**Toy road roller science kit: product brief**

**Who and why**
- Schools and hobby shops want a cheap motor project for children from eight up.
- A motor car drives along a table and rolls on an empty drink can. It should have a playful character.

**Volume and cost**
- 50,000 kits a year. A cheap product.

**Performance**
- Drives forward in a straight line at 0.15 m/s or more at 3 V.
- About 0.5 W, and 8 hours' running on one set of cells.
- At most 250 mm long with every part in any position, 180 mm wide and 100 mm high.
- At most 180 g with can and cells.

**Handling**
- Can be picked up by any part, even the front end alone.
- Nothing breaks when a child holds the wheels still.
- Pupils can see the circuit being made and broken.
- Cells change without tools. A straight pin can't short the pack's two poles.
- Built with hand tools, with soldering under supervision.
- Indoor use; toy standards EN 71 and IEC 62115.

**Must fit**
- 330 ml can, opened: 66.2 mm across, 115.2 mm long. Base: 47.4 mm standing ring, dome 10.2 mm deep. Lid: panel 5 mm below the rim, tab 0.6 mm thick on a 4.4 mm rivet.
- AA cells (IEC LR6): 13.7 to 14.5 mm across, up to 50.5 mm long.
- Our kit range: holes at 5 mm pitch, 2 mm steel rod, 2.3 mm tapping screws. Pieces should be reusable in other models.

**Making**
- We are a toy and kit maker with our own moulding shop, toolroom and packing line. Suppliers cover pressed, turned and wire parts, springs, rubber and foam, sheet cutting, plating, printing, motors and electrical parts.

## Design

**What the table and the child ask**

At 0.15 m/s the load is only rolling drag, so handling sizes the structure. There are two cases:
- **Picked up by the tip of one arm.** The whole toy, 150 g or 1.5 N, hangs there.
- **Wheels held.** At worst the motor stalls and its full torque goes through axle and wheel.

**Pushing the can, not driving it**

| Choice | Taken | Alternative | Why it loses |
|---|---|---|---|
| Drive | two rear wheels push a free drum | drive the can | motor torque would have to cross 129 mm and pass through the can's joints |
| Holding the can | hubs stuck to both ends | a rod through it | needs two true holes in thin aluminium, with sharp edges |
| Fork | perforated bars and corner joiners | one moulded U | the crossbar and joiners are reusable in other models |
| Gear ratio | 48:1 | 120:1 | 4,800 / 120 = 40 rpm, 0.07 m/s on 35 mm wheels |
| Wheels | 35 mm | 65 mm | lifts the body 15 mm, to about 103 mm high |
| Cells | behind the body | in front | would load the drum more, but takes the place of the face and fork |

The arms stand 135 mm apart, 27 pitches. That leaves 128.5 mm between their faces for a drum of 126.5 mm over its hubs. With 26 pitches there would be 123.5 mm, too little.

The drum axle lies 129 mm from the drive axle. By estimated masses, the floor under the drum carries (21 g × 128 + 13 g × 50 − 55 g × 23) / 128 ≈ 16 g. Arms 40 mm shorter would leave about 11 g. Cells in front would give about 36 g. At 16 g the drum turns easily, but it compacts nothing and may hop at the start. The hop is still open: if trials show it, weight must move forward.

The fork sits 23 mm above the drive axle, while the can's radius is only 15.6 mm more than the wheels'. The toy therefore stands 3.3° nose down.

**Drive: torque to spare, grip the limit**

I buy a TT gear motor complete. At 3 V it turns 4,800 / 48 = 100 rpm, and π × 35 mm × 100 / 60 = 183 mm/s. Its stall torque of 39 mN m gives 0.039 / 0.0175 = 2.2 N at the rims. The wheels carry about 134 g and, at a friction of 0.4, slip at 0.5 N. Holding the body therefore makes the wheels slip; the motor stalls only when wheels and body are both held.

Wheels can't sit straight on the gearbox's output shaft, because they would hit the body plates, which reach 20 mm from the middle. Each wheel gets its own 2 mm steel axle, 25 mm long. It bottoms in a blind bore at each end, and that sets the 63 mm track. A knurl raised to 2.1 mm bites in both bores. Half the wheels' load, at the tread's crown, bends it with 0.66 N × 14 mm / 0.785 mm³ = 12 MPa.

**Body: a U between two plates**

A moulded U takes the gear motor by its two 3 mm cross holes, with M2.5 bolts and trapped nuts. It holds two identical 40 × 60 × 2 mm plates 26.3 mm apart. Their outermost columns of holes lie at 17.5 mm, on the 5 mm pitch; plates 38 mm wide would put them 1 mm off it. Two countersunk screws run through U and front plate into the crossbar. Two tapping screws with domed heads run through battery tray and rear plate into the U.

**Fork strength**

For the toy held by one arm tip, I take the body as clamped, with 1.5 N on the tip. The arm at its joiner's mouth then sees 1.5 N × 88 mm = 132 N mm. Its 5 × 6.5 mm section, less a hole, has 26 mm³, so the stress is 5 MPa. The joiner's cored stem has about 36 mm³ and sees 4 MPa. The crossbar twists under 1.5 N × 108 mm = 162 N mm, again about 5 MPa, and bends under 1.5 N × 62 mm = 93 N mm, 4 MPa. ABS yields at about 40 MPa and carries that. The screw joints are the weak spots: each pair of screws lies at mid height of a 5 mm face, so about 160 N mm / 2.5 mm = 64 N pulls on the pair. Half of that bends each 2 mm ear of the joiner beside the stem: up to 32 N × 2.8 mm / 3.3 mm³ = 27 MPa. The sharp corner there raises this further; it needs a fillet, which isn't in the model yet.

**Holding a can without piercing it**

Foam with adhesive joins each hub to the can. At the lid the pad is a flat 5 mm disc, notched 14 mm wide for the tab, and a hollow spigot on the hub finds the tab's rivet. At the base a flat disc would touch the dome only at its edge, so that pad is moulded to the dome.

Headed 2 mm stub axles are tight in the hubs and run in 2.3 mm holes at the arms' ends. A collar fills 3 mm of the 3.5 mm between arm and head, which leaves the drum 1 mm of end play.

**Circuit in plain sight**

Two AA cells in series give 3 V. A knife switch links them at the tray's top: a steel blade swings between two bronze jaws. A slide switch would hide the contact. A curved washer under the pivot rivet keeps the open blade where it is put.

At the tray's lower end both poles lie in wells, about 2 mm below a rim and with a wall between them. Lip and divider leave 13.45 mm, which holds even a 13.7 mm cell.

Two 1.2 mm leads leave crimped ring terminals, the red one by way of a fuse, pass through the 1.5 mm gap behind the tray and a window in the rear plate, and are soldered to the motor.

The motor's solder tags lie 13 mm apart, and a pin could bridge them bare while the switch is shut. A soft sleeve therefore covers each tag and reaches 2 mm past its end. A sleeve as wide all along as the soldered joint would slip off the 0.2 mm tag, so its first 1 mm is a narrow mouth that grips the tag's root all round. The mouth must stretch by about half to pass the joint. A hole in the sleeve's side lets the lead out, downward at one tag and upward at the other, so no straight pin reaches both.

**How each piece is made at 50,000 kits**

| Piece | Material | Process | What it asks of the shape |
|---|---|---|---|
| Body plate | ABS | injection moulding | all holes one way |
| Motor bracket | ABS | injection moulding, two slides | drafted inside |
| Crossbar, arm | ABS | injection moulding, parted along the middle; side pin for the arm's lock screw | holes drafted from both faces |
| Corner joiner | ABS | injection moulding, side pin | stepped parting, cored stem |
| Drum hub | ABS | injection moulding, two slides | gate on the rim, clear of the can's tab |
| Wheel | PP | injection moulding | parted at the tread's crown |
| Collar | HDPE | injection moulding | draft |
| Battery tray | ABS | injection moulding, two slides | floor windows under the clips' lips |
| Hub pad | foam | die cutting | flat |
| Base pad | foam | pressed in a mould | draft |
| Stub axle | steel C10C | cold heading, knurled, nickel | domed head |
| Drive axle | steel 23MnB4 | cut, knurled, hardened, nickel | chamfered alike at both ends |
| Switch post | brass C260 | stamping | flat |
| Switch jaw | phosphor bronze | stamping | three bends |
| Switch blade | steel DC01 | stamping, nickel | one bend |

Bought: gear motor, can, cells, contact springs, eyelets, terminals, leads, fuse, tag sleeves, rivet, washer, screws, bolts, nuts and stick-on eyes.

**Building it and changing cells**

1. Screw bracket, front plate and crossbar together, then bolt in the gear motor.
2. Press in the axles and wheels, backing the far end of the output shaft.
3. Add joiners and eyes.
4. Rivet the switch and set the eyelets in the tray.
5. Pass the leads through the rear plate, thread a sleeve on each, solder them, pull the sleeves over the tags, and screw on plate and tray.
6. Stand each stub axle on its head, slip on collar and arm, and press on the hub. Only then stick the hubs to the can.
7. Push the arms into the joiners and lock each with a screw from below.

Cells go in by hand against their springs. A 17 mm gap between the clips gives room for a finger.

**Against the brief**

| Target | Verdict |
|---|---|
| 250 × 180 × 100 mm | met: 220 with the blade straight back, 155, and 88 over the lead's loop |
| 180 g | met by estimate: 150 g |
| 0.15 m/s at 3 V | met: 0.18 m/s |
| 0.5 W | met: 3 V × 0.16 A = 0.48 W |
| 8 hours | to be tested; needs 0.16 A × 8 h = 1.3 Ah |
| Straight running | to be tested |
| Picked up by any part | to be tested: bars and stems see about 5 MPa, but the joiner's ears up to 27 MPa, more at their sharp corners, and screw joints, press fits, foam joints, stuck-on eyes, the fuse's crimped tail and drops are unproved |
| Wheels held still | to be tested: the knurl's grip in PP and acetal. A stall also heats the motor with 3 V × 1 A = 3 W, and the fuse may not trip; how long the motor bears that must be worked out before release |
| Visible circuit, cells without tools | circuit met: blade and jaws lie open to view. Cells to be tested: the force to pass a 14.5 mm cell through 13.45 mm has to be worked out, and a 13.7 mm one is held by only 0.25 mm |
| Pin across the poles | met: wells at the tray, a sleeve over each of the motor's solder tags |
| Can, cells and kit range | met: 126.5 mm drum in 128.5 mm; 14.7 × 53.7 mm for each cell and its spring; 5 mm pitch, 2 mm rod, 2.3 mm screws. Reuse not shown for the arms: a way to draw their stub axles from the hubs is needed |
| Hand tools | met for the screws; the force to press in the axles and to pull the sleeves over the soldered tags is to be tested, and the tray's eyelets and rivet need a setting tool |
| EN 71, IEC 62115 | to be tested; the wells first need a closed cover |
| Cheap | not costed |

Trade-offs I keep:
- Apart from taking out a cell, lifting the blade is the only way to stop.
- A new can needs new foam.
- A new motor needs soldering.
- The crossbar has an odd number of holes and the plate an even number of columns, so the fork sits 2.5 mm off centre.
- The eyes lie partly over the plate's windows, so only about half of each back sticks.

Children will try rechargeable cells too, and a short could then burn them. A resettable fuse therefore hangs in the red lead, just below the tray. It holds 0.9 A and trips at 1.8 A; the motor draws 0.16 A running, and the leads carry 2 A. A stalled motor draws 1 A and may trip it; lifting the blade lets it reset. A tripped fuse gets hot, and how hot it is to the touch is to be tested. A bent wire between the wells, or from a well to the switch, would still bypass it, so the kit is for alkaline cells only. A child may not heed that, so the hazard stays open: the wells need a closed cover.

design.py (build123d, millimetres) builds the pieces and their assembly, and ends with product, the parts list, where each made piece names the folder of its shop programs. Its other words: bodies: what moves as one, the first standing still; joins: how the copies of a body hold; joints: a tree, each at 0 in the pose drawn; holds_by: the pair that keeps a setting, or hand, or load; flexible: thin and springy; rattles: tumbles in a closed room; stops: copies that meet at the end of a range; couples: gears, screws, belts and cables; rolls: how it runs on the floor; springs: their two ends; cables: drawn only; order: each copy with the way it comes from, and how far; show: about six seconds of the product at work; set: formed after fitting; along: threaded on before the wire is fixed; bends: pressed aside as the other moves; yearly: how many are made in a year; spec: the ratings, loads, sizes and flows of such a product; drives: what moves each axis. Part 1 of 2:

FILE: design.py
"""Can roller compactor: a science kit whose gear motor pushes a drink can in a perforated fork."""
from math import acos, asin, atan2, cos, degrees, hypot, pi, radians, sin, tan

from build123d import *


BASED = (Align.CENTER, Align.CENTER, Align.MIN)
DRAFT = 1
FINE_DRAFT = 0.5
LEAD_IN = 0.3

# Kit standards: hole grid, steel rod, tapping screws
GRID = 5
ROD_D = 2
SOFT_GRIP, HARD_GRIP = 1.92, 1.97  # bores that grip the rod: in PP, and in ABS and acetal
ROD_RUN = 2.3
KNURL_L = 6  # a fine straight knurl, raised to 2.1, bites each grip and passes through no other
SCREW_D, SCREW_L, SHORT_SCREW_L, LONG_SCREW_L = 2.3, 8, 6, 10
SCREW_PILOT, SCREW_CLEAR, SCREW_WELL = 1.8, 2.5, 4.7
SCREW_PITCH, SUNK_HEAD_D = 1, 4.2

# Body plates
PLATE_W, PLATE_H, PLATE_T, PLATE_R = 40, 60, 2, 1
PLATE_HOLE = 2
PLATE_ROWS = [5.5 * GRID - k * GRID for k in range(12)]
PLATE_COLUMNS = [0.5 * GRID, 1.5 * GRID, 2.5 * GRID, 3.5 * GRID]
LONG_WINDOW = (5.5, 14, -4, 24.5)
SHORT_WINDOW = (5, 10.3, -24.5, -15)
BAR_ROW, BAR_COLUMN = PLATE_ROWS[8], PLATE_COLUMNS[1]
TRAY_ROWS, TRAY_COLUMN = (PLATE_ROWS[7], PLATE_ROWS[10]), PLATE_COLUMNS[2]
EYE_D, EYE_H, EYE_FILM, PUPIL_D = 15.4, 3.6, 0.3, 9.5
EYE_X, EYE_Y = 13, 23

# Fork
BAR_H, BAR_D, BAR_EDGE = 5, 6.5, 0.4
CROSSBAR_HOLES, ARM_HOLES = 31, 20
SCORE_PITCH, SCORE_DEPTH = 4 * GRID, 0.2
ARM_SPAN = 27 * GRID
JOINER_L, JOINER_W, SOCKET_H, SOCKET_L = 17, 9.4, 10, 9.5
SOCKET_GRIP, SOCKET_LAND, STEM_WALL = 0.08, 3, 1.3
SOCKET_BACK = 1.5  # the wall behind the arm's root, which ties the socket to the stem
SOCKET_FLOOR = JOINER_L - SOCKET_L + SOCKET_BACK
ARM_L = ARM_HOLES * GRID - SOCKET_BACK
EAR_T, EAR_SPAN, EAR_HOLES = 2, 4 * GRID, 3 * GRID
LOCK_IN, LOCK_WALL = 2.5, 1.5  # a screw from below locks the arm, so far from its root
LOCK_Z = SOCKET_FLOOR + LOCK_IN

# Drum: a 330 ml can with a 202 end, between two pulleys
CAN_D, CAN_L, CAN_WALL = 66.2, 115.2, 0.15
CAN_RING_D, CAN_DOME, CAN_NECK_D, CAN_SEAM_D, CAN_SEAM_H = 47.4, 10.2, 52.6, 54, 2.7
DOME_EDGE, RING_FOOT = (CAN_RING_D / 2 - 2.2, 4.6), CAN_RING_D / 2 - 1.4  # the standing ring's inner wall
LID_DEPTH, LID_T = 5, 0.25
TAB_W, TAB_L, TAB_T = 12.5, 24, 0.6
TAB_RIVET_D, TAB_RIVET_H = 4.4, 0.5
PAD_D, PAD_T, PAD_NOTCH, PAD_NOTCH_PAST = 36, 5, 14, 7
HUB_D, HUB_W, HUB_WEB, HUB_RIM, HUB_GROOVE, HUB_LIP = 36, 4.5, 1.4, 2.8, 1.3, 1
HUB_BOSS_D, HUB_BOSS_H, HUB_CENTRE_D, HUB_CENTRE_H, HUB_RIB = 4, 5.7, 5, 7, 1.2
HUB_BOSSES = [(k * GRID, 0) for k in (-2, -1, 1, 2)] + [(0, k * GRID) for k in (-1.5, 1.5)]
SPIGOT_D, SPIGOT_L, SPIGOT_BORE = 7, PAD_T - TAB_T - 0.1, TAB_RIVET_D + 0.2
PAD_LIP = 1.5
HUB_GAP = 1
STUB_L, STUB_HEAD_D, STUB_HEAD_H, STUB_HEAD_RIM = 18, 3.8, 1.2, 0.5
COLLAR_D, COLLAR_L = 5, 3
HUB_TURN, TAB_TURN = 55, 230

# Wheels
WHEEL_D, WHEEL_W, WHEEL_WEB, WHEEL_CROWN = 35, 11, 1.6, 6.5
WHEEL_DISH_D, WHEEL_HUB_D, WHEEL_HUB_L, WHEEL_SPOKES = 21, 5.5, 9, 5
LUGS, LUG_GAP, LUG_DEPTH = 20, 2.2, 1.3
WHEEL_POCKET = (12, 14.8)
WHEEL_BORE_L = 7.5  # blind, so that the axle's ends set the track
TRACK = 63

# Stock TT gear motor: 22.3 x 18.6, two 3 mm cross holes 17.5 apart, a double output shaft with flats, bored at both ends
BOX_DEPTH, BOX_HALF, BOX_WALL = 22.3, 9.3, 1.3
BOX_BOTTOM, BOX_TOP, BOX_CORNER = -11.2, 27.5, 4.5
NECK_L, NECK_HALF = 10, 8.7
FOOT_W, FOOT_L = 5, 4
CROSS_HOLE_D, CROSS_Z = 3, 19.8
CROSS_HOLES = [(x, CROSS_Z) for x in (-8.75, 8.75)]
BOX_SCREW_D, BOX_SCREW_L, BOX_SCREWS = 2, 8, [(x, 23.4) for x in (-5.9, 5.9)]
BOX_SCREW_SEAT, BOX_BOSS_D = 1.6, 6
DOWEL_D, DOWEL_L, DOWELS = 1.6, 2, [(x, -8.1) for x in (-8.1, 8.1)]
HOOK_W, HOOK_L, HOOK_H, HOOK_Y = 3.6, 3, 1.2, 33.5
PIN_D, PIN_L, PIN_END = 1.5, 18, -10.3
NUB_D, NUB_H = 4, 2
OUTPUT_D, OUTPUT_L, OUTPUT_FLATS, OUTPUT_FLAT_L = 5.3, 37, 4, 7.9
OUTPUT_BORE_L = 10
RUN, END_PLAY = 0.06, 0.05
STRAP_W, STRAP_T, STRAP_R, STRAP_WEB = 11, 0.8, 2, 3
STRAP_HOLE, STRAP_WINDOW_W = 5, 4.2
# Each wheel has a drive axle of its own, which bottoms in the wheel and in the output shaft
AXLE_ROOT = OUTPUT_L / 2 - OUTPUT_BORE_L
AXLE_L = (TRACK - WHEEL_W) / 2 + WHEEL_BORE_L - AXLE_ROOT

# Motor bracket: a U that lies between the plates and takes the gear motor by its cross holes
CHEEK_T, CHEEK_BOTTOM, CHEEK_TOP = 2.4, 16, 24
WEB_T, WEB_TOP, GUSSET_L = 2, 27, 6
REAR_BOSS_D, REAR_BOSS_L, REAR_PILOT_L = 5.4, 6.6, 5.4
BOLT_D, BOLT_L, BOLT_HEAD_D, BOLT_CLEAR = 2.5, 25, 5.6, 2.7
NUT_FLATS, NUT_H, NUT_WALL, NUT_SEAT = 5, 2, 1.1, BOX_HALF + 1.8

# Inside the gear motor, 8:24 x 12:32 x 18:27 x 9:36 = 48 to 1; (teeth, profile shift, addendum)
MODULE, PRESSURE, THINNING, DEDENDUM = 0.5, radians(20), 0.05, 1.3
GEAR_CENTRES = 11.25
MOTOR_PINION, CROWN_TEETH = (8, 0.3, 0.9), 24
CROWN_PINION, IDLER_WHEEL = (12, 0.4, 0.9), (32, 0.1, 1)
IDLER_PINION, COMPOUND_WHEEL = (18, 0.2, 1), (27, -0.2, 1)
COMPOUND_PINION, OUTPUT_WHEEL = (9, 0.4, 0.8), (36, -0.4, 1)
# Where the gears lie across the gearbox, from its middle
GEAR_END = BOX_HALF - BOX_WALL - END_PLAY
OUTPUT_FACE = (-7.5, -5.3)
COMPOUND_FACE = (-5, -3.1)
IDLER_FACE = (-1.4, 1)
CROWN_TIP, CROWN_FACE, CROWN_BACK, CROWN_END = 1.65, 2.75, 4.1, 4.6
CROWN_RING = (5.8, 7)
CROWN_START = -1.9
GEAR_HUB_D, IDLER_SLEEVE_D = 3.8, 7.6
PINION_L, PINION_GRIP, PINION_BORE = 6, 4.5, 1.96

# The gear motor's size 130 motor, with a smooth shaft
MOTOR_D, MOTOR_FLATS, MOTOR_CAN_L, MOTOR_L, MOTOR_WALL = 20, 15, 20, 25, 0.5
MOTOR_PILOT_D, MOTOR_PILOT_L, MOTOR_TAIL_D, MOTOR_TAIL_L = 6, 1.6, 10, 2
MOTOR_SHAFT_L, MOTOR_BUSH_D, MOTOR_BUSH_L = 9.5, 3.8, 1.6
CORE_D, CORE_START, CORE_L, COMMUTATOR_D = 12.6, 4.5, 9, 3.6
BRUSH_T, BRUSH_W, BRUSH_Z, TAG_Y, TAG_X = 0.2, 2, 21.5, 6.4, 10.5
TAG_ROOM, TAG_WALL, TAG_COVER, TAG_MOUTH, TAG_OUTLET = 1.8, 0.4, 2, 1, 1.7  # the sleeve over each soldered tag

# Battery tray for two IEC LR6 (AA) cells, which go up to 14.5 x 50.5, and its knife switch
CELL_D, CELL_L, CELL_X = 14.3, 50.3, 7.85
TRAY_W, TRAY_L, TRAY_H, TRAY_CORNER = 33, 58, 14, 3.5
TRAY_FLOOR, TRAY_END, TRAY_SIDE, TRAY_KERB = 1.2, 1.5, 1.2, 3.3
TRAY_STANDOFF, TRAY_BOSS_D = 1.5, 7
DIVIDER_T = 1.1
CELL_Z = TRAY_FLOOR + CELL_D / 2
CLIP_Y, CLIP_L, CLIP_H, LIP_L = 16.5, 16, 9.3, 6
LIP_BARB, LIP_Z, LIP_WINDOW = 1.1, 12.3, 2.4  # lip and divider leave 13.45: they hold a 13.7 cell, and a 14.5 one strains a clip by 2.3%
RECESS_D, RECESS_DEPTH = 9, 0.4
WIRE_SLOT_L, WIRE_SLOT_W, WIRE_SLOT_Z = 6, 2.4, CELL_Z - 2.5
WIRE_SLOT_DEPTH = 3  # runs on into the divider, so that the slot stays open
GUARD_T, GUARD_H = 1.1, 2.5
EYELET_D, EYELET_HOLE, EYELET_FLANGE_D, EYELET_T = 2.5, 2.6, 4, 0.3
PETALS, PETAL_L = 6, 2.8
RING_D, BARREL_X, BARREL_D, BARREL_ENDS, SLEEVE_D = 6, 5, 2.2, (2, 5.5), 3.2
STRIP_T, STRIP_W = 0.4, 6.4
BLADE_L, BLADE_W, BLADE_T, BLADE_TIP, BLADE_KINK = 30, 3.6, 0.5, 4, 10
BLADE_PADDLE, PADDLE_L, BLADE_OPEN = 4.6, 13, 40
RIVET_D, RIVET_HOLE = 1.2, 1.3
WASHER_D, WASHER_T, WASHER_FREE, WASHER_FITTED = 3, 0.2, 0.5, 0.3
RIVET_GRIP = round(BLADE_T + STRIP_T + WASHER_FITTED, 1)
PIVOT_X, PIVOT_Z = 11.5, TRAY_H + BLADE_W / 2
JAW_T, JAW_W, JAW_R = 0.3, 4, 0.6
JAW_RUNS = [(10, 10, JAW_R), (1.6, -15, JAW_R), (3.3, 40, JAW_R), (1.5, 0, 0)]  # foot, bow, pinch and lip
SEAT_W, SEAT_H, SEAT_T = 7.6, 11.2, STRIP_T + BLADE_T / 2 - JAW_T  # puts the jaws' middle in the blade's plane
STOP_X, STOP_W, STOP_T = -12, 1.2, 1.4
SPRING_WIRE, SPRING_D, SPRING_COILS, SPRING_FREE = 0.5, 5.3, 2.5, 6  # 2.2 N/mm, 5.6 N on the cell
SPRING_FOOT = SEAT_T + 2 * JAW_T
LOWER_SEAT_T = SPRING_FOOT - STRIP_T
SPRING_FITTED = TRAY_L - 2 * TRAY_END - SPRING_FOOT - EYELET_T - CELL_L
# The blade swings over until its paddle lies on the rear plate's edge
PLATE_EDGE = (PLATE_W / 2 - PIVOT_X, PIVOT_Z + TRAY_STANDOFF)
BLADE_WIDE_OPEN = 180 + degrees(atan2(PLATE_EDGE[1], PLATE_EDGE[0]) - asin((BLADE_PADDLE - BLADE_W / 2) / hypot(*PLATE_EDGE)))
LEAD_D = 1.2
FUSE_L, FUSE_W, FUSE_T, FUSE_TURN, FUSE_CRIMP = 12, 7.4, 3.1, 4, 0.04

# Chassis layout, from the middle of the drive axle
BAR_Z = 23
PLATE_Z = BAR_Z - BAR_ROW
PLATE_Y = BOX_DEPTH / 2 + WEB_T
REAR_SCREWS = [(side * TRAY_COLUMN, PLATE_Z + row) for side, row in zip((1, -1), TRAY_ROWS)]  # as seen from behind
BAR_Y = -(PLATE_Y + PLATE_T + BAR_D / 2)
FORK_X = -GRID / 2
ARM_ROOT = BAR_Y - BAR_D / 2 - SOCKET_FLOOR
DRUM_Y = ARM_ROOT - ARM_L + GRID / 2
HUB_X = ARM_SPAN / 2 - BAR_D / 2 - HUB_GAP - HUB_CENTRE_H
CAN_BASE = HUB_X - PAD_T + LID_DEPTH - CAN_L
TRAY_Y, TRAY_Z = PLATE_Y + PLATE_T + TRAY_STANDOFF, 36.5
# Drum and wheels both stand on the floor, which tips the chassis nose down
PITCH = degrees(atan2(BAR_Z, -DRUM_Y) - asin((CAN_D - WHEEL_D) / 2 / hypot(DRUM_Y, BAR_Z)))


def polar(radius, angle):
    return radius * cos(angle), radius * sin(angle)


def involute(angle):
    return tan(angle) - angle


def half_tooth(gear, radius):
    """Half the angle that a tooth fills at this radius; radial below the base circle."""
    teeth, shift, _ = gear
    base = MODULE * teeth / 2 * cos(PRESSURE)
    at_pitch = (pi / 2 + 2 * shift * tan(PRESSURE) - THINNING / MODULE) / teeth
    return at_pitch + involute(PRESSURE) - involute(acos(min(base / radius, 1)))


def gear_radii(gear):
    teeth, shift, addendum = gear
    return MODULE * (teeth / 2 + shift - DEDENDUM), MODULE * (teeth / 2 + shift + addendum)


def gear_outline(gear, first_tooth):
    """Involute spur teeth; first_tooth is the angle of one tooth's middle."""
    teeth = gear[0]
    root, tip = gear_radii(gear)
    start = max(root, MODULE * teeth / 2 * cos(PRESSURE))
    flank = [(r, half_tooth(gear, r)) for r in (start, (start + tip) / 2, tip)]
    foot, step = flank[0][1], 2 * pi / teeth
    with BuildSketch(mode=Mode.PRIVATE) as outline:
        with BuildLine():
            for k in range(teeth):
                middle = radians(first_tooth) + k * step
                for side in (-1, 1):
                    ThreePointArc(*[polar(r, middle + side * a) for r, a in flank])
                    if start > root:
                        Line(polar(root, middle + side * foot), polar(start, middle + side * foot))
                Line(polar(tip, middle - flank[2][1]), polar(tip, middle + flank[2][1]))
                Line(polar(root, middle + foot), polar(root, middle + step - foot))
        make_face()
    return outline.sketch


def on_axle(gear):
    """A gear on the axle points a tooth up at the pin."""
    return gear_outline(gear, 90)


def on_pin(gear):
    """A gear on the pin points a gap down at the axle."""
    return gear_outline(gear, 270 + 180 / gear[0])


def bore(diameter, start, end, lead=LEAD_IN, waist=None):
    """The room of a hole along Z, with a lead-in at both mouths. With a waist it is drafted, and has its diameter at that height."""
    def r(z):
        return diameter / 2 + (0 if waist is None else lean(abs(z - waist)))

    inner = [start + lead, *([waist] if waist is not None and start < waist < end else []), end - lead]
    with BuildPart(mode=Mode.PRIVATE) as room:
        with BuildSketch(Plane.XZ):
            Polygon((0, start), (r(start) + lead, start), *[(r(z), z) for z in inner], (r(end) + lead, end), (0, end), align=None)
        revolve(axis=Axis.Z)
    return room.part


def boss(diameter, start, end, draft=FINE_DRAFT):
    """A drafted round along Z, of this diameter at start."""
    with BuildPart(mode=Mode.PRIVATE) as round_:
        with BuildSketch(Plane.XZ):
            Polygon((0, start), (diameter / 2, start), (diameter / 2 - lean(abs(end - start), draft), end), (0, end), align=None)
        revolve(axis=Axis.Z)
    return round_.part


def rounded_polygon(corners):
    """A face through corners (x, y, radius)."""
    with BuildSketch(mode=Mode.PRIVATE) as outline:
        Polygon(*[(x, y) for x, y, _ in corners], align=None)
        for x, y, radius in corners:
            if radius:
                fillet(outline.vertices().sort_by_distance((x, y))[0], radius)
    return outline.sketch


def lean(height, draft=FINE_DRAFT):
    return height * tan(radians(draft))


def window_box(window):
    x0, x1, y0, y1 = window
    return ((x0 + x1) / 2, (y0 + y1) / 2), x1 - x0, y1 - y0


def make_body_plate():
    def open_at(x, y):
        return any(x0 < x < x1 and y0 < y < y1 for x0, x1, y0, y1 in (LONG_WINDOW, SHORT_WINDOW))

    screwed = [(BAR_COLUMN, BAR_ROW)] + [(TRAY_COLUMN, row) for row in TRAY_ROWS]
    plain = [(x, y) for x in PLATE_COLUMNS for y in PLATE_ROWS if not open_at(x, y) and (x, y) not in screwed]
    with BuildPart() as plate:
        with BuildSketch():
            RectangleRounded(PLATE_W, PLATE_H, PLATE_R)
            for (x, y), width, height in map(window_box, (LONG_WINDOW, SHORT_WINDOW)):
                with Locations((x, y), (-x, y)):
                    RectangleRounded(width, height, 0.4, mode=Mode.SUBTRACT)
            for places, diameter in ((plain, PLATE_HOLE), (screwed, SCREW_CLEAR)):
                with Locations(*[(side * x, y) for x, y in places for side in (-1, 1)]):
                    Circle(diameter / 2, mode=Mode.SUBTRACT)
        extrude(amount=PLATE_T)
    return plate.part


def perforated_bar(length, holes, diameters):
    """A kit bar along X with its holes along Z, the last half a pitch from its +X end.
    diameters gives those that are no screw's pilot, by their number; None leaves one out."""
    with BuildPart(mode=Mode.PRIVATE) as bar:
        Box(length, BAR_H, BAR_D)
        fillet(bar.edges(), BAR_EDGE)
        for diameter in {SCREW_PILOT, *diameters.values()} - {None}:
            with Locations(*[(length / 2 - (holes - k - 0.5) * GRID, 0) for k in range(holes) if diameters.get(k, SCREW_PILOT) == diameter]):
                add(bore(diameter, -BAR_D / 2, BAR_D / 2, 0.15, waist=0), mode=Mode.SUBTRACT)
    return bar.part


def make_crossbar():
    length = CROSSBAR_HOLES * GRID
    with BuildPart() as crossbar:
        add(perforated_bar(length, CROSSBAR_HOLES, {}))
        # Score lines across the top, after every fourth hole
        with BuildSketch():
            with Locations(*[(k * SCORE_PITCH - length / 2, BAR_H / 2) for k in range(1, int(length / SCORE_PITCH) + 1)]):
                RegularPolygon(SCORE_DEPTH, 4)
        extrude(amount=BAR_D, both=True, mode=Mode.SUBTRACT)
    return crossbar.part


def make_arm():
    with BuildPart() as arm:
        add(perforated_bar(ARM_L, ARM_HOLES, {0: None, ARM_HOLES - 1: ROD_RUN}))  # the last hole is the drum's bearing
        # Upright pilot of the lock screw
        with Locations(Plane.XZ), Locations((LOCK_IN - ARM_L / 2, 0)):
            add(bore(SCREW_PILOT, -BAR_H, BAR_H / 2, 0.15), mode=Mode.SUBTRACT)
    return arm.part


def make_corner_joiner():
    socket_start = JOINER_L - SOCKET_L
    with BuildPart() as joiner:
        # Flange on the crossbar
        with BuildSketch():
            RectangleRounded(EAR_SPAN, BAR_H, 0.8)
            with GridLocations(EAR_HOLES, 0, 2, 1):
                Circle(SCREW_CLEAR / 2, mode=Mode.SUBTRACT)
        extrude(amount=EAR_T)
        # Stem and socket
        for start, end, height in ((EAR_T, socket_start, BAR_H), (socket_start, JOINER_L, SOCKET_H)):
            for z in (start, end):
                with BuildSketch(Plane.XY.offset(z)):
                    Rectangle(JOINER_W - 2 * lean(z), height + 2 * lean(z - start))
            loft(ruled=True)
        # Spare ears at the mouth
        with BuildSketch(Plane.XY.offset(JOINER_L - EAR_T)):
            RectangleRounded(BAR_H, EAR_SPAN, 0.8)
            with GridLocations(0, EAR_HOLES, 1, 2):
                Circle(PLATE_HOLE / 2, mode=Mode.SUBTRACT)
        extrude(amount=EAR_T)
        # Seat of the arm: a land that grips, and a drafted mouth
        with BuildSketch(Plane.XY.offset(SOCKET_FLOOR + SOCKET_LAND)) as seat:
            Rectangle(BAR_D - SOCKET_GRIP, BAR_H - SOCKET_GRIP)
        extrude(amount=-SOCKET_LAND, mode=Mode.SUBTRACT)
        extrude(seat.sketch, amount=JOINER_L - SOCKET_FLOOR - SOCKET_LAND, taper=-FINE_DRAFT, mode=Mode.SUBTRACT)
        chamfer(joiner.faces().sort_by(Axis.Z)[-1].inner_wires().sort_by(SortBy.LENGTH)[-1].edges(), LEAD_IN)
        # Hole and head well of the lock screw, underneath
        for diameter, start in ((SCREW_CLEAR, 0), (SCREW_WELL, BAR_H / 2 + LOCK_WALL)):
            with BuildSketch(Plane.XZ.offset(start)):
                with Locations((0, LOCK_Z)):
                    Circle(diameter / 2)
            extrude(amount=SOCKET_H, mode=Mode.SUBTRACT)
        # The stem is cored from behind
        with BuildSketch():
            RectangleRounded(JOINER_W - 2 * STEM_WALL, BAR_H - 2 * STEM_WALL, 0.5)
        extrude(amount=SOCKET_FLOOR - STEM_WALL - 0.5, taper=DRAFT, mode=Mode.SUBTRACT)
    return joiner.part


def bracket_room():
    """The drafted inside of the U. It widens above the bolts, where the heads of the fork screws pass."""
    side = [(BOX_HALF, 0), (BOX_HALF, BAR_Z - 1.4), (BAR_COLUMN + SUNK_HEAD_D / 2 + 0.2, BAR_Z - 0.6), (BAR_COLUMN + SUNK_HEAD_D / 2 + 0.2, 2 * BAR_Z)]
    with BuildPart(mode=Mode.PRIVATE) as room:
        with BuildSketch(Plane.XY.offset(WEB_T)):
            Polygon(*side, *[(-x, y) for x, y in reversed(side)], align=None)
        extrude(amount=2 * PLATE_Y, taper=-FINE_DRAFT)
    return room.part


def make_motor_bracket():
    """Its web lies on the front plate at Z = 0; the cheeks run back to the rear plate. +X is the nuts' side."""
    depth, outer = 2 * PLATE_Y, BOX_HALF + CHEEK_T
    bolts = [(CROSS_Z, PLATE_Y + y) for y, _ in CROSS_HOLES]
    with BuildPart() as bracket:
        # Web
        with Locations((0, (WEB_TOP + CHEEK_BOTTOM) / 2)):
            Box(2 * outer, WEB_TOP - CHEEK_BOTTOM, WEB_T, align=BASED)
        # Cheeks, each with a boss for one screw of the rear plate and the tray
        for x, y in REAR_SCREWS:
            side = 1 if x > 0 else -1
            root, edge = (CHEEK_TOP, y + REAR_BOSS_D / 2) if y > CROSS_Z else (CHEEK_BOTTOM, y - REAR_BOSS_D / 2)
            with BuildSketch(Plane.YZ.offset(side * BOX_HALF)):
                Polygon((CHEEK_BOTTOM, 0), (WEB_TOP, 0), (WEB_TOP, WEB_T), (CHEEK_TOP, WEB_T + GUSSET_L), (CHEEK_TOP, depth), (CHEEK_BOTTOM, depth), align=None)
                lobe = [(root, depth), (edge, depth), (edge, depth - REAR_BOSS_L), (root, depth - REAR_BOSS_L - GUSSET_L)]
                Polygon(*(lobe[::-1] if edge > root else lobe), align=None)
            extrude(amount=side * CHEEK_T)
            with BuildSketch(Plane.XY.offset(depth)):
                with Locations((x, y)):
                    Circle(REAR_BOSS_D / 2)
                with Locations(((x + side * BOX_HALF) / 2, y)):
                    Rectangle(abs(x) - BOX_HALF, REAR_BOSS_D)
            extrude(amount=-REAR_BOSS_L)
            with Locations((x, y, depth)):
                CounterSinkHole(SCREW_PILOT / 2, SCREW_PILOT / 2 + LEAD_IN, REAR_PILOT_L, counter_sink_angle=90)
        add(bracket_room(), mode=Mode.SUBTRACT)
        # Bolt holes: countersunk in one cheek, with traps for the nuts on the other
        for wall, mode in ((NUT_WALL, Mode.ADD), (0, Mode.SUBTRACT)):
            with BuildSketch(Plane.YZ.offset(NUT_SEAT)):
                with Locations(*bolts):
                    RegularPolygon(NUT_FLATS / 2 + 0.1 + wall, 6, major_radius=False, rotation=90)
            extrude(amount=NUT_H, mode=mode)
        with Locations(*[Pos(-outer, y, z) * Rot(0, -90, 0) for y, z in bolts]):
            CounterSinkHole(BOLT_CLEAR / 2, BOLT_HEAD_D / 2, counter_sink_angle=90)
        # The fork screws lie flush in the web
        with Locations(*[(side * BAR_COLUMN, BAR_Z, WEB_T) for side in (-1, 1)]):
            CounterSinkHole(SCREW_CLEAR / 2, SUNK_HEAD_D / 2 + 0.1, WEB_T, counter_sink_angle=90)
    return bracket.part


def make_drum_hub():
    r, inner = HUB_D / 2, HUB_D / 2 - HUB_RIM
    with BuildPart() as hub:
        # Web and grooved rim
        with BuildSketch(Plane.XZ) as section:
            Polygon((0, 0), (r, 0), (r, HUB_LIP), (r - HUB_GROOVE, HUB_W / 2 - 0.3), (r - HUB_GROOVE, HUB_W / 2 + 0.3),
                    (r, HUB_W - HUB_LIP), (r, HUB_W), (inner + 0.1, HUB_W), (inner, HUB_WEB), (0, HUB_WEB), align=None)
            fillet(section.vertices().filter_by(lambda v: v.X > inner - 0.1), 0.3)
        revolve(axis=Axis.Z)
        # Cross of ribs
        with BuildSketch(Plane.XY.offset(HUB_WEB)):
            Rectangle(2 * inner + 1, HUB_RIB)
            Rectangle(HUB_RIB, 2 * inner + 1)
        extrude(amount=HUB_W - HUB_WEB - 0.5, taper=DRAFT)
        # Bosses on the kit's grid, and the seat of the axle
        with Locations(*HUB_BOSSES):
            add(boss(HUB_BOSS_D, HUB_WEB, HUB_BOSS_H, DRAFT))
            add(boss(SCREW_PILOT + 0.1, HUB_BOSS_H, 0), mode=Mode.SUBTRACT)
        add(boss(HUB_CENTRE_D, HUB_WEB, HUB_CENTRE_H, DRAFT))
        # The bore is blind: its floor stops the axle, which sets the drum's end play
        Cylinder(HARD_GRIP / 2, HUB_CENTRE_H, align=BASED, mode=Mode.SUBTRACT)
        chamfer(hub.faces().sort_by(Axis.Z)[-1].inner_wires()[0].edges(), LEAD_IN)
        # A hollow spigot centres the hub on the lid's rivet
        add(boss(SPIGOT_D, 0, -SPIGOT_L, DRAFT))
        add(boss(SPIGOT_BORE, -SPIGOT_L, -HUB_WEB, DRAFT), mode=Mode.SUBTRACT)
    return hub.part


def make_hub_pad():
    with BuildPart() as pad:
        with BuildSketch():
            Circle(PAD_D / 2)
            with Locations((PAD_D / 2 - PAD_NOTCH_PAST, 0)):
                SlotOverall(PAD_D, PAD_NOTCH, mode=Mode.SUBTRACT)  # room for the can's tab
        extrude(amount=PAD_T)
    return pad.part


def make_base_pad():
    """Fills the can's base, whose frame it shares: its dome sticks all over, its rim is centred by the standing ring, its lip centres the hub."""
    (edge_r, edge_z), floor = DOME_EDGE, -CAN_BASE - HUB_X
    lip, seat = floor - PAD_LIP, HUB_D / 2 + 0.1
    with BuildPart() as pad:
        with BuildSketch(Plane.XZ):
            with BuildLine():
                TangentArc((0, CAN_DOME), DOME_EDGE, tangent=(1, 0))
                Polyline(DOME_EDGE, (RING_FOOT + (edge_r - RING_FOOT) * lip / edge_z, lip), (seat + LEAD_IN, lip), (seat, floor), (0, floor), (0, CAN_DOME))
            make_face()
            # Room for the hub's spigot
            Polygon((-1, 0), (SPIGOT_D / 2 + 0.5, 0), (SPIGOT_D / 2 + 0.5 - lean(2 * CAN_DOME, DRAFT), 2 * CAN_DOME), (-1, 2 * CAN_DOME), align=None, mode=Mode.SUBTRACT)
        revolve(axis=Axis.Z)
    return pad.part


def steel_rod(length):
    with BuildPart(mode=Mode.PRIVATE) as rod:
        Cylinder(ROD_D / 2, length, align=BASED)
        chamfer(rod.edges().filter_by(GeomType.CIRCLE), LEAD_IN)
    return rod.part


def stub_shank():
    """The stub axle's outline from its tip to the rim of its domed head."""
    r, head = ROD_D / 2, STUB_HEAD_D / 2
    return [(0, 0), (r - LEAD_IN, 0), (r, LEAD_IN), (r, STUB_L), (head, STUB_L), (head, STUB_L + STUB_HEAD_RIM)]


def make_stub_axle():
    with BuildPart() as axle:
        with BuildSketch(Plane.XZ):
            with BuildLine():
                Polyline((0, STUB_L + STUB_HEAD_H), *stub_shank())
                TangentArc((0, STUB_L + STUB_HEAD_H), stub_shank()[-1], tangent=(1, 0))
            make_face()
        revolve(axis=Axis.Z)
    return axle.part


def make_drive_axle():
    with BuildPart() as axle:
        add(steel_rod(AXLE_L))
    return axle.part


def make_collar():
    """A spacer between the stub axle's head and the arm."""
    with BuildPart() as collar:
        add(boss(COLLAR_D, 0, COLLAR_L, DRAFT))
        fillet(collar.edges().group_by(Axis.Z)[-1], 0.4)
        add(bore(ROD_RUN, 0, COLLAR_L, 0.15), mode=Mode.SUBTRACT)
    return collar.part


def make_wheel():
    r, dish, slope = WHEEL_D / 2, WHEEL_DISH_D / 2, tan(radians(2))
    pocket_in, pocket_out = WHEEL_POCKET
    with BuildPart() as wheel:
        # Flat inner face, crowned tread, dished outer side
        with BuildSketch(Plane.XZ) as section:
            Polygon((0, 0), (r - WHEEL_CROWN * slope, 0), (r, WHEEL_CROWN), (r - (WHEEL_W - WHEEL_CROWN) * slope, WHEEL_W),
                    (dish, WHEEL_W), (dish - 0.2, WHEEL_WEB), (0, WHEEL_WEB), align=None)
            fillet(section.vertices().filter_by(lambda v: v.X > dish + 1 and v.Y in (0, WHEEL_W)), 1.4)
        revolve(axis=Axis.Z)
        # Hub and spokes
        add(boss(WHEEL_HUB_D, WHEEL_WEB, WHEEL_HUB_L, DRAFT))
        with BuildSketch(Plane.XY.offset(WHEEL_WEB)):
            with PolarLocations(dish / 2 + 1, WHEEL_SPOKES):
                Rectangle(dish - 1.2, 1.3)
        extrude(amount=WHEEL_HUB_L - WHEEL_WEB - 1.5, taper=DRAFT)
        Cylinder(SOFT_GRIP / 2, WHEEL_BORE_L, align=BASED, mode=Mode.SUBTRACT)
        add(boss(ROD_D + 0.45, 0, WHEEL_BORE_L - KNURL_L, 9), mode=Mode.SUBTRACT)  # leads the axle in
        # Gaps between the lugs: across the side wall, over the shoulder, and cored down to the web
        for middle, length, depth in (((dish + r) / 2, r - dish + 2, LUG_DEPTH), (r, 2 * LUG_DEPTH, WHEEL_W - WHEEL_CROWN),
                                      ((pocket_in + pocket_out) / 2, pocket_out - pocket_in, WHEEL_W - WHEEL_WEB)):
            with BuildSketch(Plane.XY.offset(WHEEL_W)):
                with PolarLocations(middle, LUGS, 180 / LUGS):
                    Rectangle(length, LUG_GAP)
            extrude(amount=-depth, taper=DRAFT, mode=Mode.SUBTRACT)
    return wheel.part


# The bought gear motor

def flatted(diameter, flats):
    """The motor's section: a round with two flats across X."""
    with BuildSketch(mode=Mode.PRIVATE) as section:
        Circle(diameter / 2)
        Rectangle(flats, diameter, mode=Mode.INTERSECT)
    return section.sketch


def box_outline(inset):
    with BuildSketch(mode=Mode.PRIVATE) as outline:
        with Locations((0, (BOX_TOP + BOX_BOTTOM) / 2)):
            Rectangle(BOX_DEPTH - 2 * inset, BOX_TOP - BOX_BOTTOM - 2 * inset)
        fillet(outline.vertices().group_by(Axis.Y)[0], BOX_CORNER - inset)
        fillet(outline.vertices().group_by(Axis.Y)[-1], 1)
    return outline.sketch


def output_d(z):
    """The output shaft grows from its end by its draft."""
    return OUTPUT_D + 2 * lean(OUTPUT_L / 2 - z)


def gearbox_half():
    """What case and lid share. The split is at Z = 0, the axle on the Z axis, the motor along +Y."""
    floor = BOX_HALF - BOX_WALL
    along_motor = Plane(origin=(0, BOX_TOP, 0), x_dir=(0, 0, 1), z_dir=(0, 1, 0))
    with BuildPart(mode=Mode.PRIVATE) as neck:
        with BuildSketch(along_motor.offset(-BOX_WALL)):
            add(flatted(BOX_DEPTH - 0.1, 2 * NECK_HALF))
        extrude(amount=NECK_L + BOX_WALL)
        with BuildSketch():
            with Locations((0, BOX_TOP)):
                Rectangle(2 * BOX_DEPTH, 2 * NECK_L)
        extrude(amount=BOX_HALF, taper=DRAFT, mode=Mode.INTERSECT)
    with BuildPart(mode=Mode.PRIVATE) as gear_room:
        extrude(box_outline(BOX_WALL), amount=floor, taper=FINE_DRAFT)
        # Bosses of the cross holes and dowels
        with Locations(*CROSS_HOLES):
            add(boss(CROSS_HOLE_D + 2.2, floor, 0), mode=Mode.SUBTRACT)
        with Locations(*DOWELS):
            add(boss(DOWEL_D + 2.1, floor, 0), mode=Mode.SUBTRACT)
        # Screw bosses, run into the bulkhead
        with BuildSketch(Plane.XY.offset(floor)):
            with Locations(*[(x, y + 0.35) for x, y in BOX_SCREWS]):
                SlotOverall(BOX_BOSS_D + 0.7, BOX_BOSS_D, rotation=90)
        extrude(amount=-floor, taper=FINE_DRAFT, mode=Mode.SUBTRACT)
    with BuildPart(mode=Mode.PRIVATE) as half:
        extrude(box_outline(0), amount=BOX_HALF, taper=FINE_DRAFT)
        fillet(half.edges().group_by(Axis.Z)[-1], 0.9)
        add(neck.part)
        add(gear_room.part, mode=Mode.SUBTRACT)
        # The two halves clamp the motor's can and its pilot
        with BuildSketch(along_motor):
            add(flatted(MOTOR_D, MOTOR_FLATS))
        extrude(amount=NECK_L, mode=Mode.SUBTRACT)
        with BuildSketch(along_motor):
            Circle(MOTOR_PILOT_D / 2)
        extrude(amount=-2 * BOX_WALL, mode=Mode.SUBTRACT)
        # Foot tab
        with BuildSketch():
            with Locations((0, BOX_BOTTOM - FOOT_L / 2 + 0.5)):
                RectangleRounded(FOOT_W, FOOT_L + 1, 0.6)
            with Locations((0, BOX_BOTTOM - FOOT_L / 2 + 0.2)):
                Circle(PLATE_HOLE / 2, mode=Mode.SUBTRACT)
        extrude(amount=BOX_WALL)
        # Cross holes
        with Locations(*CROSS_HOLES):
            add(boss(CROSS_HOLE_D, 0, BOX_HALF), mode=Mode.SUBTRACT)
        # Hook for the strap, with a ramp toward the motor
        with BuildSketch(Plane.YZ):
            Polygon((HOOK_Y, NECK_HALF), (HOOK_Y + HOOK_L, NECK_HALF), (HOOK_Y + 0.8, NECK_HALF + HOOK_H), (HOOK_Y, NECK_HALF + HOOK_H), align=None)
        extrude(amount=HOOK_W / 2, both=True)
        # Plain bearing of the output shaft
        add(bore(output_d(floor) + RUN, floor, BOX_HALF, 0.15), mode=Mode.SUBTRACT)
    return half.part


def make_gearbox_case():
    with BuildPart() as case:
        add(gearbox_half())
        with Locations(*BOX_SCREWS):
            add(boss(0.8 * BOX_SCREW_D + 0.05, 0, BOX_SCREW_L - BOX_SCREW_SEAT + 1), mode=Mode.SUBTRACT)
        with Locations(*DOWELS):
            add(boss(DOWEL_D + 0.06, 0, BOX_HALF - BOX_WALL), mode=Mode.SUBTRACT)
        # The nub outside holds the gear pin
        with Locations((0, GEAR_CENTRES)):
            add(boss(NUB_D, BOX_HALF, BOX_HALF + NUB_H, DRAFT))
            Cylinder(PIN_D / 2 + 0.01, -PIN_END, align=BASED, mode=Mode.SUBTRACT)
    return case.part


def make_gearbox_lid():
    floor, head_room = BOX_HALF - BOX_WALL, 2 * BOX_SCREW_D + 0.05
    with BuildPart() as lid:
        add(gearbox_half())
        with Locations(*BOX_SCREWS):
            add(boss(head_room, BOX_HALF, BOX_SCREW_SEAT), mode=Mode.SUBTRACT)
            Cylinder(BOX_SCREW_D / 2 + 0.1, BOX_SCREW_SEAT, align=BASED, mode=Mode.SUBTRACT)
        with Locations(*DOWELS):
            add(boss(DOWEL_D, 0, -DOWEL_L, 2))
        # The pin's boss also backs the crown gear
        with Locations((0, GEAR_CENTRES)):
            add(boss(NUB_D, floor, CROWN_END + END_PLAY, DRAFT))
            Cylinder(PIN_D / 2 + 0.01, floor, align=BASED, mode=Mode.SUBTRACT)
    return lid.part


def make_output_gear():
    half = OUTPUT_L / 2
    with BuildPart() as gear:
        add(boss(output_d(OUTPUT_FACE[0]), OUTPUT_FACE[0], half))
        add(boss(output_d(-OUTPUT_FACE[0]), OUTPUT_FACE[0], -half))
        chamfer([gear.edges().group_by(Axis.Z)[end][0] for end in (0, -1)], LEAD_IN)
        for side in (-1, 1):
            with BuildSketch(Plane.XY.offset(side * half)):
                with GridLocations(OUTPUT_FLATS + 2, 0, 2, 1):
                    Rectangle(2, 2 * OUTPUT_D)
            extrude(amount=-side * OUTPUT_FLAT_L, taper=FINE_DRAFT, mode=Mode.SUBTRACT)
        with BuildSketch(Plane.XY.offset(OUTPUT_FACE[0])):
            add(on_axle(OUTPUT_WHEEL))
        extrude(amount=OUTPUT_FACE[1] - OUTPUT_FACE[0])
        add(boss(IDLER_SLEEVE_D, OUTPUT_FACE[0], -GEAR_END))  # thrust ring
        # A blind bore in each end takes a drive axle
        for side, end in ((-1, 0), (1, -1)):
            with BuildSketch(Plane.XY.offset(side * half)):
                Circle(HARD_GRIP / 2)
            extrude(amount=-side * OUTPUT_BORE_L, mode=Mode.SUBTRACT)
            chamfer(gear.faces().sort_by(Axis.Z)[end].inner_wires()[0].edges(), LEAD_IN)
    return gear.part


def make_compound_gear():
    with BuildPart() as gear:
        with BuildSketch(Plane.XY.offset(-GEAR_END)):
            add(on_pin(COMPOUND_PINION))
        extrude(amount=GEAR_END + COMPOUND_FACE[0])
        with BuildSketch(Plane.XY.offset(COMPOUND_FACE[0])):
            add(on_pin(COMPOUND_WHEEL))
        extrude(amount=COMPOUND_FACE[1] - COMPOUND_FACE[0])
        add(boss(GEAR_HUB_D, COMPOUND_FACE[1], CROWN_START - END_PLAY))
        add(bore(PIN_D + RUN, -GEAR_END, CROWN_START - END_PLAY, 0.15), mode=Mode.SUBTRACT)
    return gear.part


def make_idler_gear():
    start = OUTPUT_FACE[1] + END_PLAY
    with BuildPart() as gear:
        with BuildSketch(Plane.XY.offset(start)):
            add(on_axle(IDLER_PINION))
        extrude(amount=IDLER_FACE[0] - start)
        with BuildSketch(Plane.XY.offset(IDLER_FACE[0])):
            add(on_axle(IDLER_WHEEL))
        extrude(amount=IDLER_FACE[1] - IDLER_FACE[0])
        add(boss(IDLER_SLEEVE_D, IDLER_FACE[1], GEAR_END))
        add(bore(output_d(GEAR_END) + RUN, start, GEAR_END, 0.15, waist=GEAR_END), mode=Mode.SUBTRACT)
    return gear.part


def crown_tooth():
    """At each radius a crown tooth is the rack tooth that rolls on the motor's pinion there."""
    ratio, base = CROWN_TEETH / MOTOR_PINION[0], MODULE * MOTOR_PINION[0] / 2 * cos(PRESSURE)
    with BuildPart(mode=Mode.PRIVATE) as tooth:
        for radius in (CROWN_RING[0], sum(CROWN_RING) / 2, CROWN_RING[1]):
            rolling = radius / ratio
            half = pi * radius / CROWN_TEETH - rolling * half_tooth(MOTOR_PINION, rolling) - THINNING
            slope = tan(acos(base / rolling))
            top = max(CROWN_TIP, base ** 2 / rolling)  # no deeper than the pinion's involute reaches
            tip, root = (half + (z - rolling) * slope for z in (top, CROWN_FACE))
            with BuildSketch(Plane.YZ.offset(radius)):
                Polygon((-tip, top), (tip, top), (root, CROWN_FACE), (-root, CROWN_FACE), align=None)
        loft()
    return tooth.part


def make_crown_gear():
    with BuildPart() as gear:
        with BuildSketch(Plane.XY.offset(CROWN_FACE)):
            Circle(CROWN_RING[1] + 0.1)
        extrude(amount=CROWN_BACK - CROWN_FACE)
        with PolarLocations(0, CROWN_TEETH, 180 / CROWN_TEETH):
            add(crown_tooth())
        with BuildSketch(Plane.XY.offset(CROWN_START)):
            add(on_pin(CROWN_PINION))
        extrude(amount=CROWN_FACE - CROWN_START)
        add(boss(NUB_D, CROWN_BACK, CROWN_END))
        add(bore(PIN_D + RUN, CROWN_START, CROWN_END, 0.15), mode=Mode.SUBTRACT)
    return gear.part


def make_motor_pinion():
    with BuildPart() as pinion:
        extrude(gear_outline(MOTOR_PINION, 0), amount=PINION_L)
        # The blind bore grips the smooth shaft, and its floor sets the pinion's height
        with BuildSketch(Plane.XY.offset(PINION_L)):
            Circle(PINION_BORE / 2)
        extrude(amount=-PINION_GRIP, mode=Mode.SUBTRACT)
        chamfer(pinion.faces().sort_by(Axis.Z)[-1].inner_wires()[0].edges(), 0.1)
    return pinion.part


def strap_window():
    """Top and bottom of the window that drops over a hook, above the motor's face."""
    return HOOK_Y - BOX_TOP + HOOK_L + 0.6, HOOK_Y - BOX_TOP


def strap_arch(t):
    """The room inside the strap's inner face, or inside one that lies t further out."""
    end, top = strap_window()[1] - STRAP_WEB, MOTOR_L + MOTOR_TAIL_L + t
    foot, crown = NECK_HALF + t, NECK_HALF + t - lean(top - end)
    with BuildPart(mode=Mode.PRIVATE) as arch:
        with BuildSketch(Plane.XY.offset(end)):
            Rectangle(2 * MOTOR_D, STRAP_W)
        extrude(amount=2 * MOTOR_L, taper=FINE_DRAFT)
        with BuildSketch(Plane.XZ):
            add(rounded_polygon([(-foot, end, 0), (foot, end, 0), (crown, top, STRAP_R + t), (-crown, top, STRAP_R + t)]))
        extrude(amount=STRAP_W, both=True, mode=Mode.INTERSECT)
    return arch.part


def make_motor_strap():
    """A soft band, stretched over the motor from hook to hook."""
    top, catch = strap_window()
    with BuildPart() as strap:
        add(strap_arch(STRAP_T))
        add(strap_arch(0), mode=Mode.SUBTRACT)
        with Locations((0, 0, (top + catch) / 2)):
            Box(2 * MOTOR_D, STRAP_WINDOW_W, top - catch, mode=Mode.SUBTRACT)
        with Locations((0, 0, MOTOR_L + MOTOR_TAIL_L)):
            Cylinder(STRAP_HOLE / 2, 4 * STRAP_T, mode=Mode.SUBTRACT)
    return strap.part


# The battery holder

def tray_screws():
    return [(x, z - TRAY_Z) for x, z in REAR_SCREWS]


def spring_seats():
    """(x, y, thickness): under the jaws, and at the lower end."""
    return [(-CELL_X, TRAY_L / 2 - TRAY_END, SEAT_T), (CELL_X, TRAY_END - TRAY_L / 2, LOWER_SEAT_T)]


def cell_room():
    """The tray's drafted inside, which has its full length just under the eyelets."""
    with BuildPart(mode=Mode.PRIVATE) as room:
        with BuildSketch(Plane.XY.offset(TRAY_FLOOR)):
            Rectangle(TRAY_W - 2 * TRAY_SIDE, TRAY_L - 2 * TRAY_END - 2 * lean(CELL_Z - TRAY_FLOOR - 2))
        extrude(amount=TRAY_H, taper=-FINE_DRAFT)
    return room.part


def wire_slot():
    """The drafted room of the slot in the tray's upper end."""
    with BuildPart(mode=Mode.PRIVATE) as room:
        with BuildSketch(Plane.XZ.offset(-TRAY_L / 2)):
            with Locations((0, WIRE_SLOT_Z)):
                SlotOverall(WIRE_SLOT_L, WIRE_SLOT_W, rotation=90)
        extrude(amount=WIRE_SLOT_DEPTH, taper=FINE_DRAFT)
    return room.part


def make_battery_tray():
    """Back at Z = 0, cells along Y, the switch at the +Y end."""
    half, inner, room = TRAY_W / 2, TRAY_L / 2 - TRAY_END, TRAY_W / 2 - TRAY_SIDE
    shoulder, lip = half - lean(CLIP_H), CELL_X + CELL_D / 2 - LIP_BARB
    gap = 2 * CLIP_Y - CLIP_L
    slit = inner - CLIP_Y - CLIP_L / 2
    with BuildPart() as tray:
        # Floor, sides and end walls
        with BuildSketch(Plane.XZ):
            Polygon((-half, 0), (half, 0), (shoulder, CLIP_H), (-shoulder, CLIP_H), align=None)
        extrude(amount=inner, both=True)
        with BuildSketch(Plane.XZ.offset(-TRAY_L / 2), Plane.XZ.offset(inner - 0.2)):
            top = half - lean(TRAY_H)
            add(rounded_polygon([(-half, 0, 0), (half, 0, 0), (top, TRAY_H, TRAY_CORNER), (-top, TRAY_H, TRAY_CORNER)]))
        extrude(amount=TRAY_END + 0.2)
        add(cell_room(), mode=Mode.SUBTRACT)
        # A finger gap and two slits leave four clips on a low kerb
        with BuildSketch(Plane.XY.offset(TRAY_KERB)):
            Rectangle(2 * TRAY_W, gap)
            with GridLocations(0, 2 * inner - slit, 1, 2):
                Rectangle(2 * TRAY_W, slit - 2 * lean(CELL_Z - TRAY_KERB - 2))
        extrude(amount=TRAY_H, taper=-FINE_DRAFT, mode=Mode.SUBTRACT)
        # Each clip has a lip, over a window in the floor
        for y in (CLIP_Y, -CLIP_Y):
            with BuildSketch(Plane.XZ.offset(y)):
                Polygon((room, TRAY_FLOOR), (room + 0.3, TRAY_FLOOR), (shoulder, CLIP_H), (lip + 1.3, LIP_Z + 0.9), (lip + 0.4, LIP_Z + 0.9), (lip, LIP_Z + 0.3),
                        (lip, LIP_Z), (room - lean(CLIP_H), CLIP_H), align=None)
                mirror(about=Plane.YZ)
            extrude(amount=LIP_L / 2, both=True)
        with GridLocations(2 * room - LIP_WINDOW, 2 * CLIP_Y, 2, 2):
            Box(LIP_WINDOW, LIP_L, TRAY_FLOOR, align=BASED, mode=Mode.SUBTRACT)
        # A divider ties both end walls against the springs, backs the cells against the lips and parts the two poles
        with BuildSketch(Plane.XY.offset(TRAY_FLOOR)):
            Rectangle(DIVIDER_T, TRAY_L - TRAY_END)
        extrude(amount=LIP_Z - TRAY_FLOOR, taper=FINE_DRAFT)
        # Seats of the springs, and the rib on which the shut blade stops
        seats = [(x, y, SEAT_W, t + lean(CELL_Z - TRAY_FLOOR - 2), SEAT_H) for x, y, t in spring_seats()]
        for x, y, width, depth, height in (*seats, (STOP_X, inner, STOP_W, STOP_T, TRAY_H)):
            with BuildSketch(Plane.XY.offset(TRAY_FLOOR)):
                with Locations((x, y)):
                    Rectangle(width, 2 * depth)
            extrude(amount=height - TRAY_FLOOR, taper=FINE_DRAFT)
        # Screw bosses and three feet hold the tray off the plate, so that the leads pass; the heads lie in wells under the cells
        with Locations(*tray_screws()):
            add(boss(TRAY_BOSS_D, 0, -TRAY_STANDOFF))
            add(boss(SCREW_WELL, TRAY_FLOOR, TRAY_FLOOR - TRAY_STANDOFF), mode=Mode.SUBTRACT)
            Hole(SCREW_CLEAR / 2, TRAY_STANDOFF)
        with Locations(*[(x * (room - 0.5), y * (inner - 0.5)) for x, y in ((1, 1), (-1, 1), (1, -1))]):
            add(boss(2, 0, -TRAY_STANDOFF, DRAFT))
        # A hole under each cell to push it out
        with GridLocations(2 * CELL_X, 0, 2, 1):
            Cylinder(1.5, TRAY_FLOOR, align=BASED, mode=Mode.SUBTRACT)
        # The upper end has a recess for each eyelet, and a wire slot
        upper, lower = (Plane(origin=(0, side * TRAY_L / 2, CELL_Z), x_dir=(1, 0, 0), z_dir=(0, -side, 0)) for side in (1, -1))
        with Locations(upper), GridLocations(2 * CELL_X, 0, 2, 1):
            Cylinder(RECESS_D / 2, RECESS_DEPTH, align=BASED, mode=Mode.SUBTRACT)
        add(wire_slot(), mode=Mode.SUBTRACT)
        # At the lower end the pack's plus and minus lie in two wells of a guard, with a wall between them
        with BuildSketch(lower):
            SlotCenterToCenter(2 * CELL_X, RECESS_D + 2 * GUARD_T)
        extrude(amount=-GUARD_H)
        with BuildSketch(lower.offset(-GUARD_H)):
            SlotCenterToCenter(2 * CELL_X, RECESS_D)
            Rectangle(GUARD_T, 2 * RECESS_D, mode=Mode.SUBTRACT)
        extrude(amount=GUARD_H + RECESS_DEPTH, mode=Mode.SUBTRACT)
        with Locations(upper, lower), GridLocations(2 * CELL_X, 0, 2, 1):
            Cylinder(EYELET_HOLE / 2, TRAY_END + SPRING_FOOT, align=BASED, mode=Mode.SUBTRACT)
    return tray.part


def strip_foot():
    """Lower corners of post and jaw. This edge stands on the tray's floor, so they can't turn on the eyelet."""
    return [(x, TRAY_FLOOR - CELL_Z, 0.5) for x in (-STRIP_W / 2, STRIP_W / 2)]


def post_pivot():
    return CELL_X - PIVOT_X, PIVOT_Z - CELL_Z


def post_outline():
    (x, y), half, eye = post_pivot(), STRIP_W / 2, BLADE_W / 2
    return [*strip_foot(), (half, half, 1.5), (x + eye, y + eye, 1.5), (x - eye, y + eye, 1.5), (x - eye, y - eye, 1.5), (-half, half - 1, 1)]


def make_switch_post():
    with BuildPart() as switch_post:
        with BuildSketch():
            add(rounded_polygon(post_outline()))
            Circle(EYELET_HOLE / 2, mode=Mode.SUBTRACT)
            with Locations(post_pivot()):
                Circle(RIVET_HOLE / 2, mode=Mode.SUBTRACT)
        extrude(amount=STRIP_T)
    return switch_post.part

def bent_strip(start, thickness, runs):
    """Section of a strip that starts along +X with its underside on the X axis.
    runs: (straight, angle, inside radius) in turn; a positive angle bends up."""
    with BuildSketch(mode=Mode.PRIVATE) as section:
        with BuildLine():
            here, heading = Vector(start, 0), 0
            Line(here, here + Vector(0, thickness))
            for straight, angle, radius in runs:
                ahead, up = Vector(*polar(1, radians(heading))), Vector(*polar(thickness, radians(heading + 90)))
                Line(here + up, here + up + ahead * straight)
                here = Line(here, here + ahead * straight) @ 1
                if angle:
                    lower, upper = (radius + thickness, radius) if angle > 0 else (radius, radius + thickness)
                    JernArc(here + up, ahead, upper, angle)
                    here, heading = JernArc(here, ahead, lower, angle) @ 1, heading + angle
            Line(here, here + Vector(*polar(thickness, radians(heading + 90))))
        make_face()
    return section.sketch


def jaw_outline(tip):
    side = [(STRIP_W / 2, STRIP_W / 2 - 1, 0.5), (JAW_W / 2, STRIP_W / 2 - 1, 0.5), (JAW_W / 2, tip, 0.5)]
    return [*strip_foot(), *side, *[(-x, y, radius) for x, y, radius in reversed(side)]]


def make_switch_jaw():
    """A bowed leaf with a flared lip. Two stand face to face, and the blade parts them by its own thickness."""
    with BuildPart() as jaw:
        with BuildSketch(Plane.YZ):
            add(bent_strip(TRAY_FLOOR - CELL_Z, JAW_T, JAW_RUNS))
        extrude(amount=STRIP_W, both=True)
        with BuildSketch():
            add(rounded_polygon(jaw_outline(jaw.part.bounding_box().max.Y)))
            Circle(EYELET_HOLE / 2, mode=Mode.SUBTRACT)
        extrude(amount=JAW_W, both=True, mode=Mode.INTERSECT)
    return jaw.part


def blade_runs():
    return [(BLADE_L - BLADE_TIP + BLADE_W / 2, -BLADE_KINK, 2 * BLADE_T), (BLADE_TIP, 0, 0)]


def blade_outline(tip):
    """Corners of the blade, (x, y, radius)."""
    half, neck = BLADE_W / 2, BLADE_L - PADDLE_L
    return [(-half, -half, half - 0.05), (tip, -half, 1.5), (tip, BLADE_PADDLE - half, 1.5),
            (neck, BLADE_PADDLE - half, 1), (neck - 2, half, 1), (-half, half, half - 0.05)]


def make_switch_blade():
    with BuildPart() as blade:
        with BuildSketch(Plane.XZ):
            add(bent_strip(-BLADE_W / 2, BLADE_T, blade_runs()))
        extrude(amount=BLADE_PADDLE, both=True)
        with BuildSketch():
            add(rounded_polygon(blade_outline(blade.part.bounding_box().max.X)))
            Circle(RIVET_HOLE / 2, mode=Mode.SUBTRACT)
        extrude(amount=BLADE_TIP, both=True, mode=Mode.INTERSECT)
    return blade.part


# Other bought parts

def make_contact_spring():
    """Its first turn is a flat eye that lies under the eyelet's flange; the coils are wide enough for that flange to pass."""
    wire, eye, coil = SPRING_WIRE / 2, (EYELET_HOLE + SPRING_WIRE) / 2, (SPRING_D - SPRING_WIRE) / 2
    rise = SPRING_FITTED - SPRING_WIRE
    # Turns, growth of the radius and rise of the eye, the run-out, the working coils and the end turn
    runs = [(0.75, 0, 0), (0.5, coil - eye, 0), (SPRING_COILS, 0, rise), (0.5, 0, 0)]
    points, turn, radius, z = [], 0, eye, wire
    for turns, growth, lift in runs:
        steps = round(12 * turns)
        for k in range(steps):
            share = k / steps
            points.append((*polar(radius + growth * sin(share * pi / 2) ** 2, 2 * pi * (turn + share * turns)), z + lift * share))
        turn, radius, z = turn + turns, radius + growth, z + lift
    with BuildPart() as spring:
        with BuildLine():
            path = Spline(*points, (*polar(radius, 2 * pi * turn), z))
        with BuildSketch(Plane(origin=path @ 0, z_dir=path % 0)):
            Circle(wire)
        sweep(path=path)
    return spring.part


def make_pivot_washer():
    """Curved spring washer as the rivet holds it: it presses with about 20 N, and the blade turns at about 8 N mm."""
    r, bow = WASHER_D / 2, WASHER_FITTED - WASHER_T
    with BuildPart() as washer:
        with BuildSketch(Plane.XZ):
            with BuildLine():
                for z in (0, WASHER_T):
                    ThreePointArc((-r, z), (0, z + bow), (r, z))
                for x in (-r, r):
                    Line((x, 0), (x, WASHER_T))
            make_face()
        extrude(amount=WASHER_D, both=True)
        Cylinder(r - 0.01, WASHER_D, mode=Mode.INTERSECT)
        Hole(RIVET_HOLE / 2)
    return washer.part


def set_eyelet(grip):
    """Brass eyelet as set: its flange on Z = 0, its tube split into six petals behind the grip."""
    with BuildPart(mode=Mode.PRIVATE) as eyelet:
        Cylinder(EYELET_FLANGE_D / 2, EYELET_T, align=BASED)
        with BuildSketch():
            Circle(EYELET_D / 2)
        extrude(amount=-grip)
        with BuildSketch(Plane.XY.offset(-grip)):
            Circle(EYELET_D / 2 + 0.3)
            with PolarLocations(EYELET_D / 2 + PETAL_L / 4, PETALS):
                SlotOverall(PETAL_L, 1.2)
        extrude(amount=-EYELET_T)
        Hole(EYELET_D / 2 - EYELET_T)
    return eyelet.part


def make_eyelet():
    with BuildPart() as eyelet:
        add(set_eyelet(TRAY_END - RECESS_DEPTH + STRIP_T))
    return eyelet.part


def make_spring_eyelet():
    with BuildPart() as eyelet:
        add(set_eyelet(TRAY_END - RECESS_DEPTH + SPRING_FOOT + SPRING_WIRE))
    return eyelet.part


def make_ring_terminal():
    """Its barrel is crimped on the black lead's core and insulation, or on the fuse's tail, which takes the pull."""
    start, end = BARREL_ENDS
    with BuildPart() as terminal:
        Cylinder(RING_D / 2, STRIP_T, align=BASED)
        with BuildSketch(Plane.XZ):
            add(bent_strip(EYELET_D / 2, STRIP_T, [(BARREL_X - LEAD_D / 2 - EYELET_D / 2 - 2 * STRIP_T, 90, STRIP_T), (start, 0, 0)]))
        extrude(amount=LEAD_D / 2, both=True)
        Hole(EYELET_HOLE / 2)
        with BuildSketch(Plane.XY.offset(start)):
            with Locations((BARREL_X, 0)):
                Circle(BARREL_D / 2)
                Circle(LEAD_D / 2, mode=Mode.SUBTRACT)
        extrude(amount=end - start)
    return terminal.part


def make_terminal_sleeve():
    start, end = BARREL_ENDS
    with BuildPart() as sleeve:
        with BuildSketch(Plane.XY.offset(start - 1)):
            with Locations((BARREL_X, 0)):
                Circle(SLEEVE_D / 2)
                Circle(BARREL_D / 2, mode=Mode.SUBTRACT)
        extrude(amount=end - start + 1.5)
    return sleeve.part


def make_fuse():
    """Sleeved resettable fuse, in its ring terminal's frame. The terminal is crimped on its tail; the red lead leaves its far end."""
    turn, near = BARREL_ENDS[1] + 1, BARREL_X - FUSE_TURN
    tail_r, level = (LEAD_D + FUSE_CRIMP) / 2, turn + FUSE_TURN
    with BuildPart() as fuse:
        # Tail
        with Locations((BARREL_X, 0, BARREL_ENDS[0])):
            Cylinder(tail_r, turn - BARREL_ENDS[0], align=BASED)
        with BuildSketch(Plane.XY.offset(turn)):
            with Locations((BARREL_X, 0)):
                Circle(tail_r)
        revolve(axis=Axis((near, 0, turn), (0, -1, 0)), revolution_arc=90)
        # Body, and the seat of the lead
        with BuildSketch(Plane.YZ.offset(near)):
            with Locations((0, level)):
                RectangleRounded(FUSE_T, FUSE_W, 1)
        extrude(amount=-FUSE_L)
        with BuildSketch(Plane.YZ.offset(near - FUSE_L)):
            with Locations((0, level)):
                Circle(LEAD_D / 2)
        extrude(amount=2, mode=Mode.SUBTRACT)
    return fuse.part
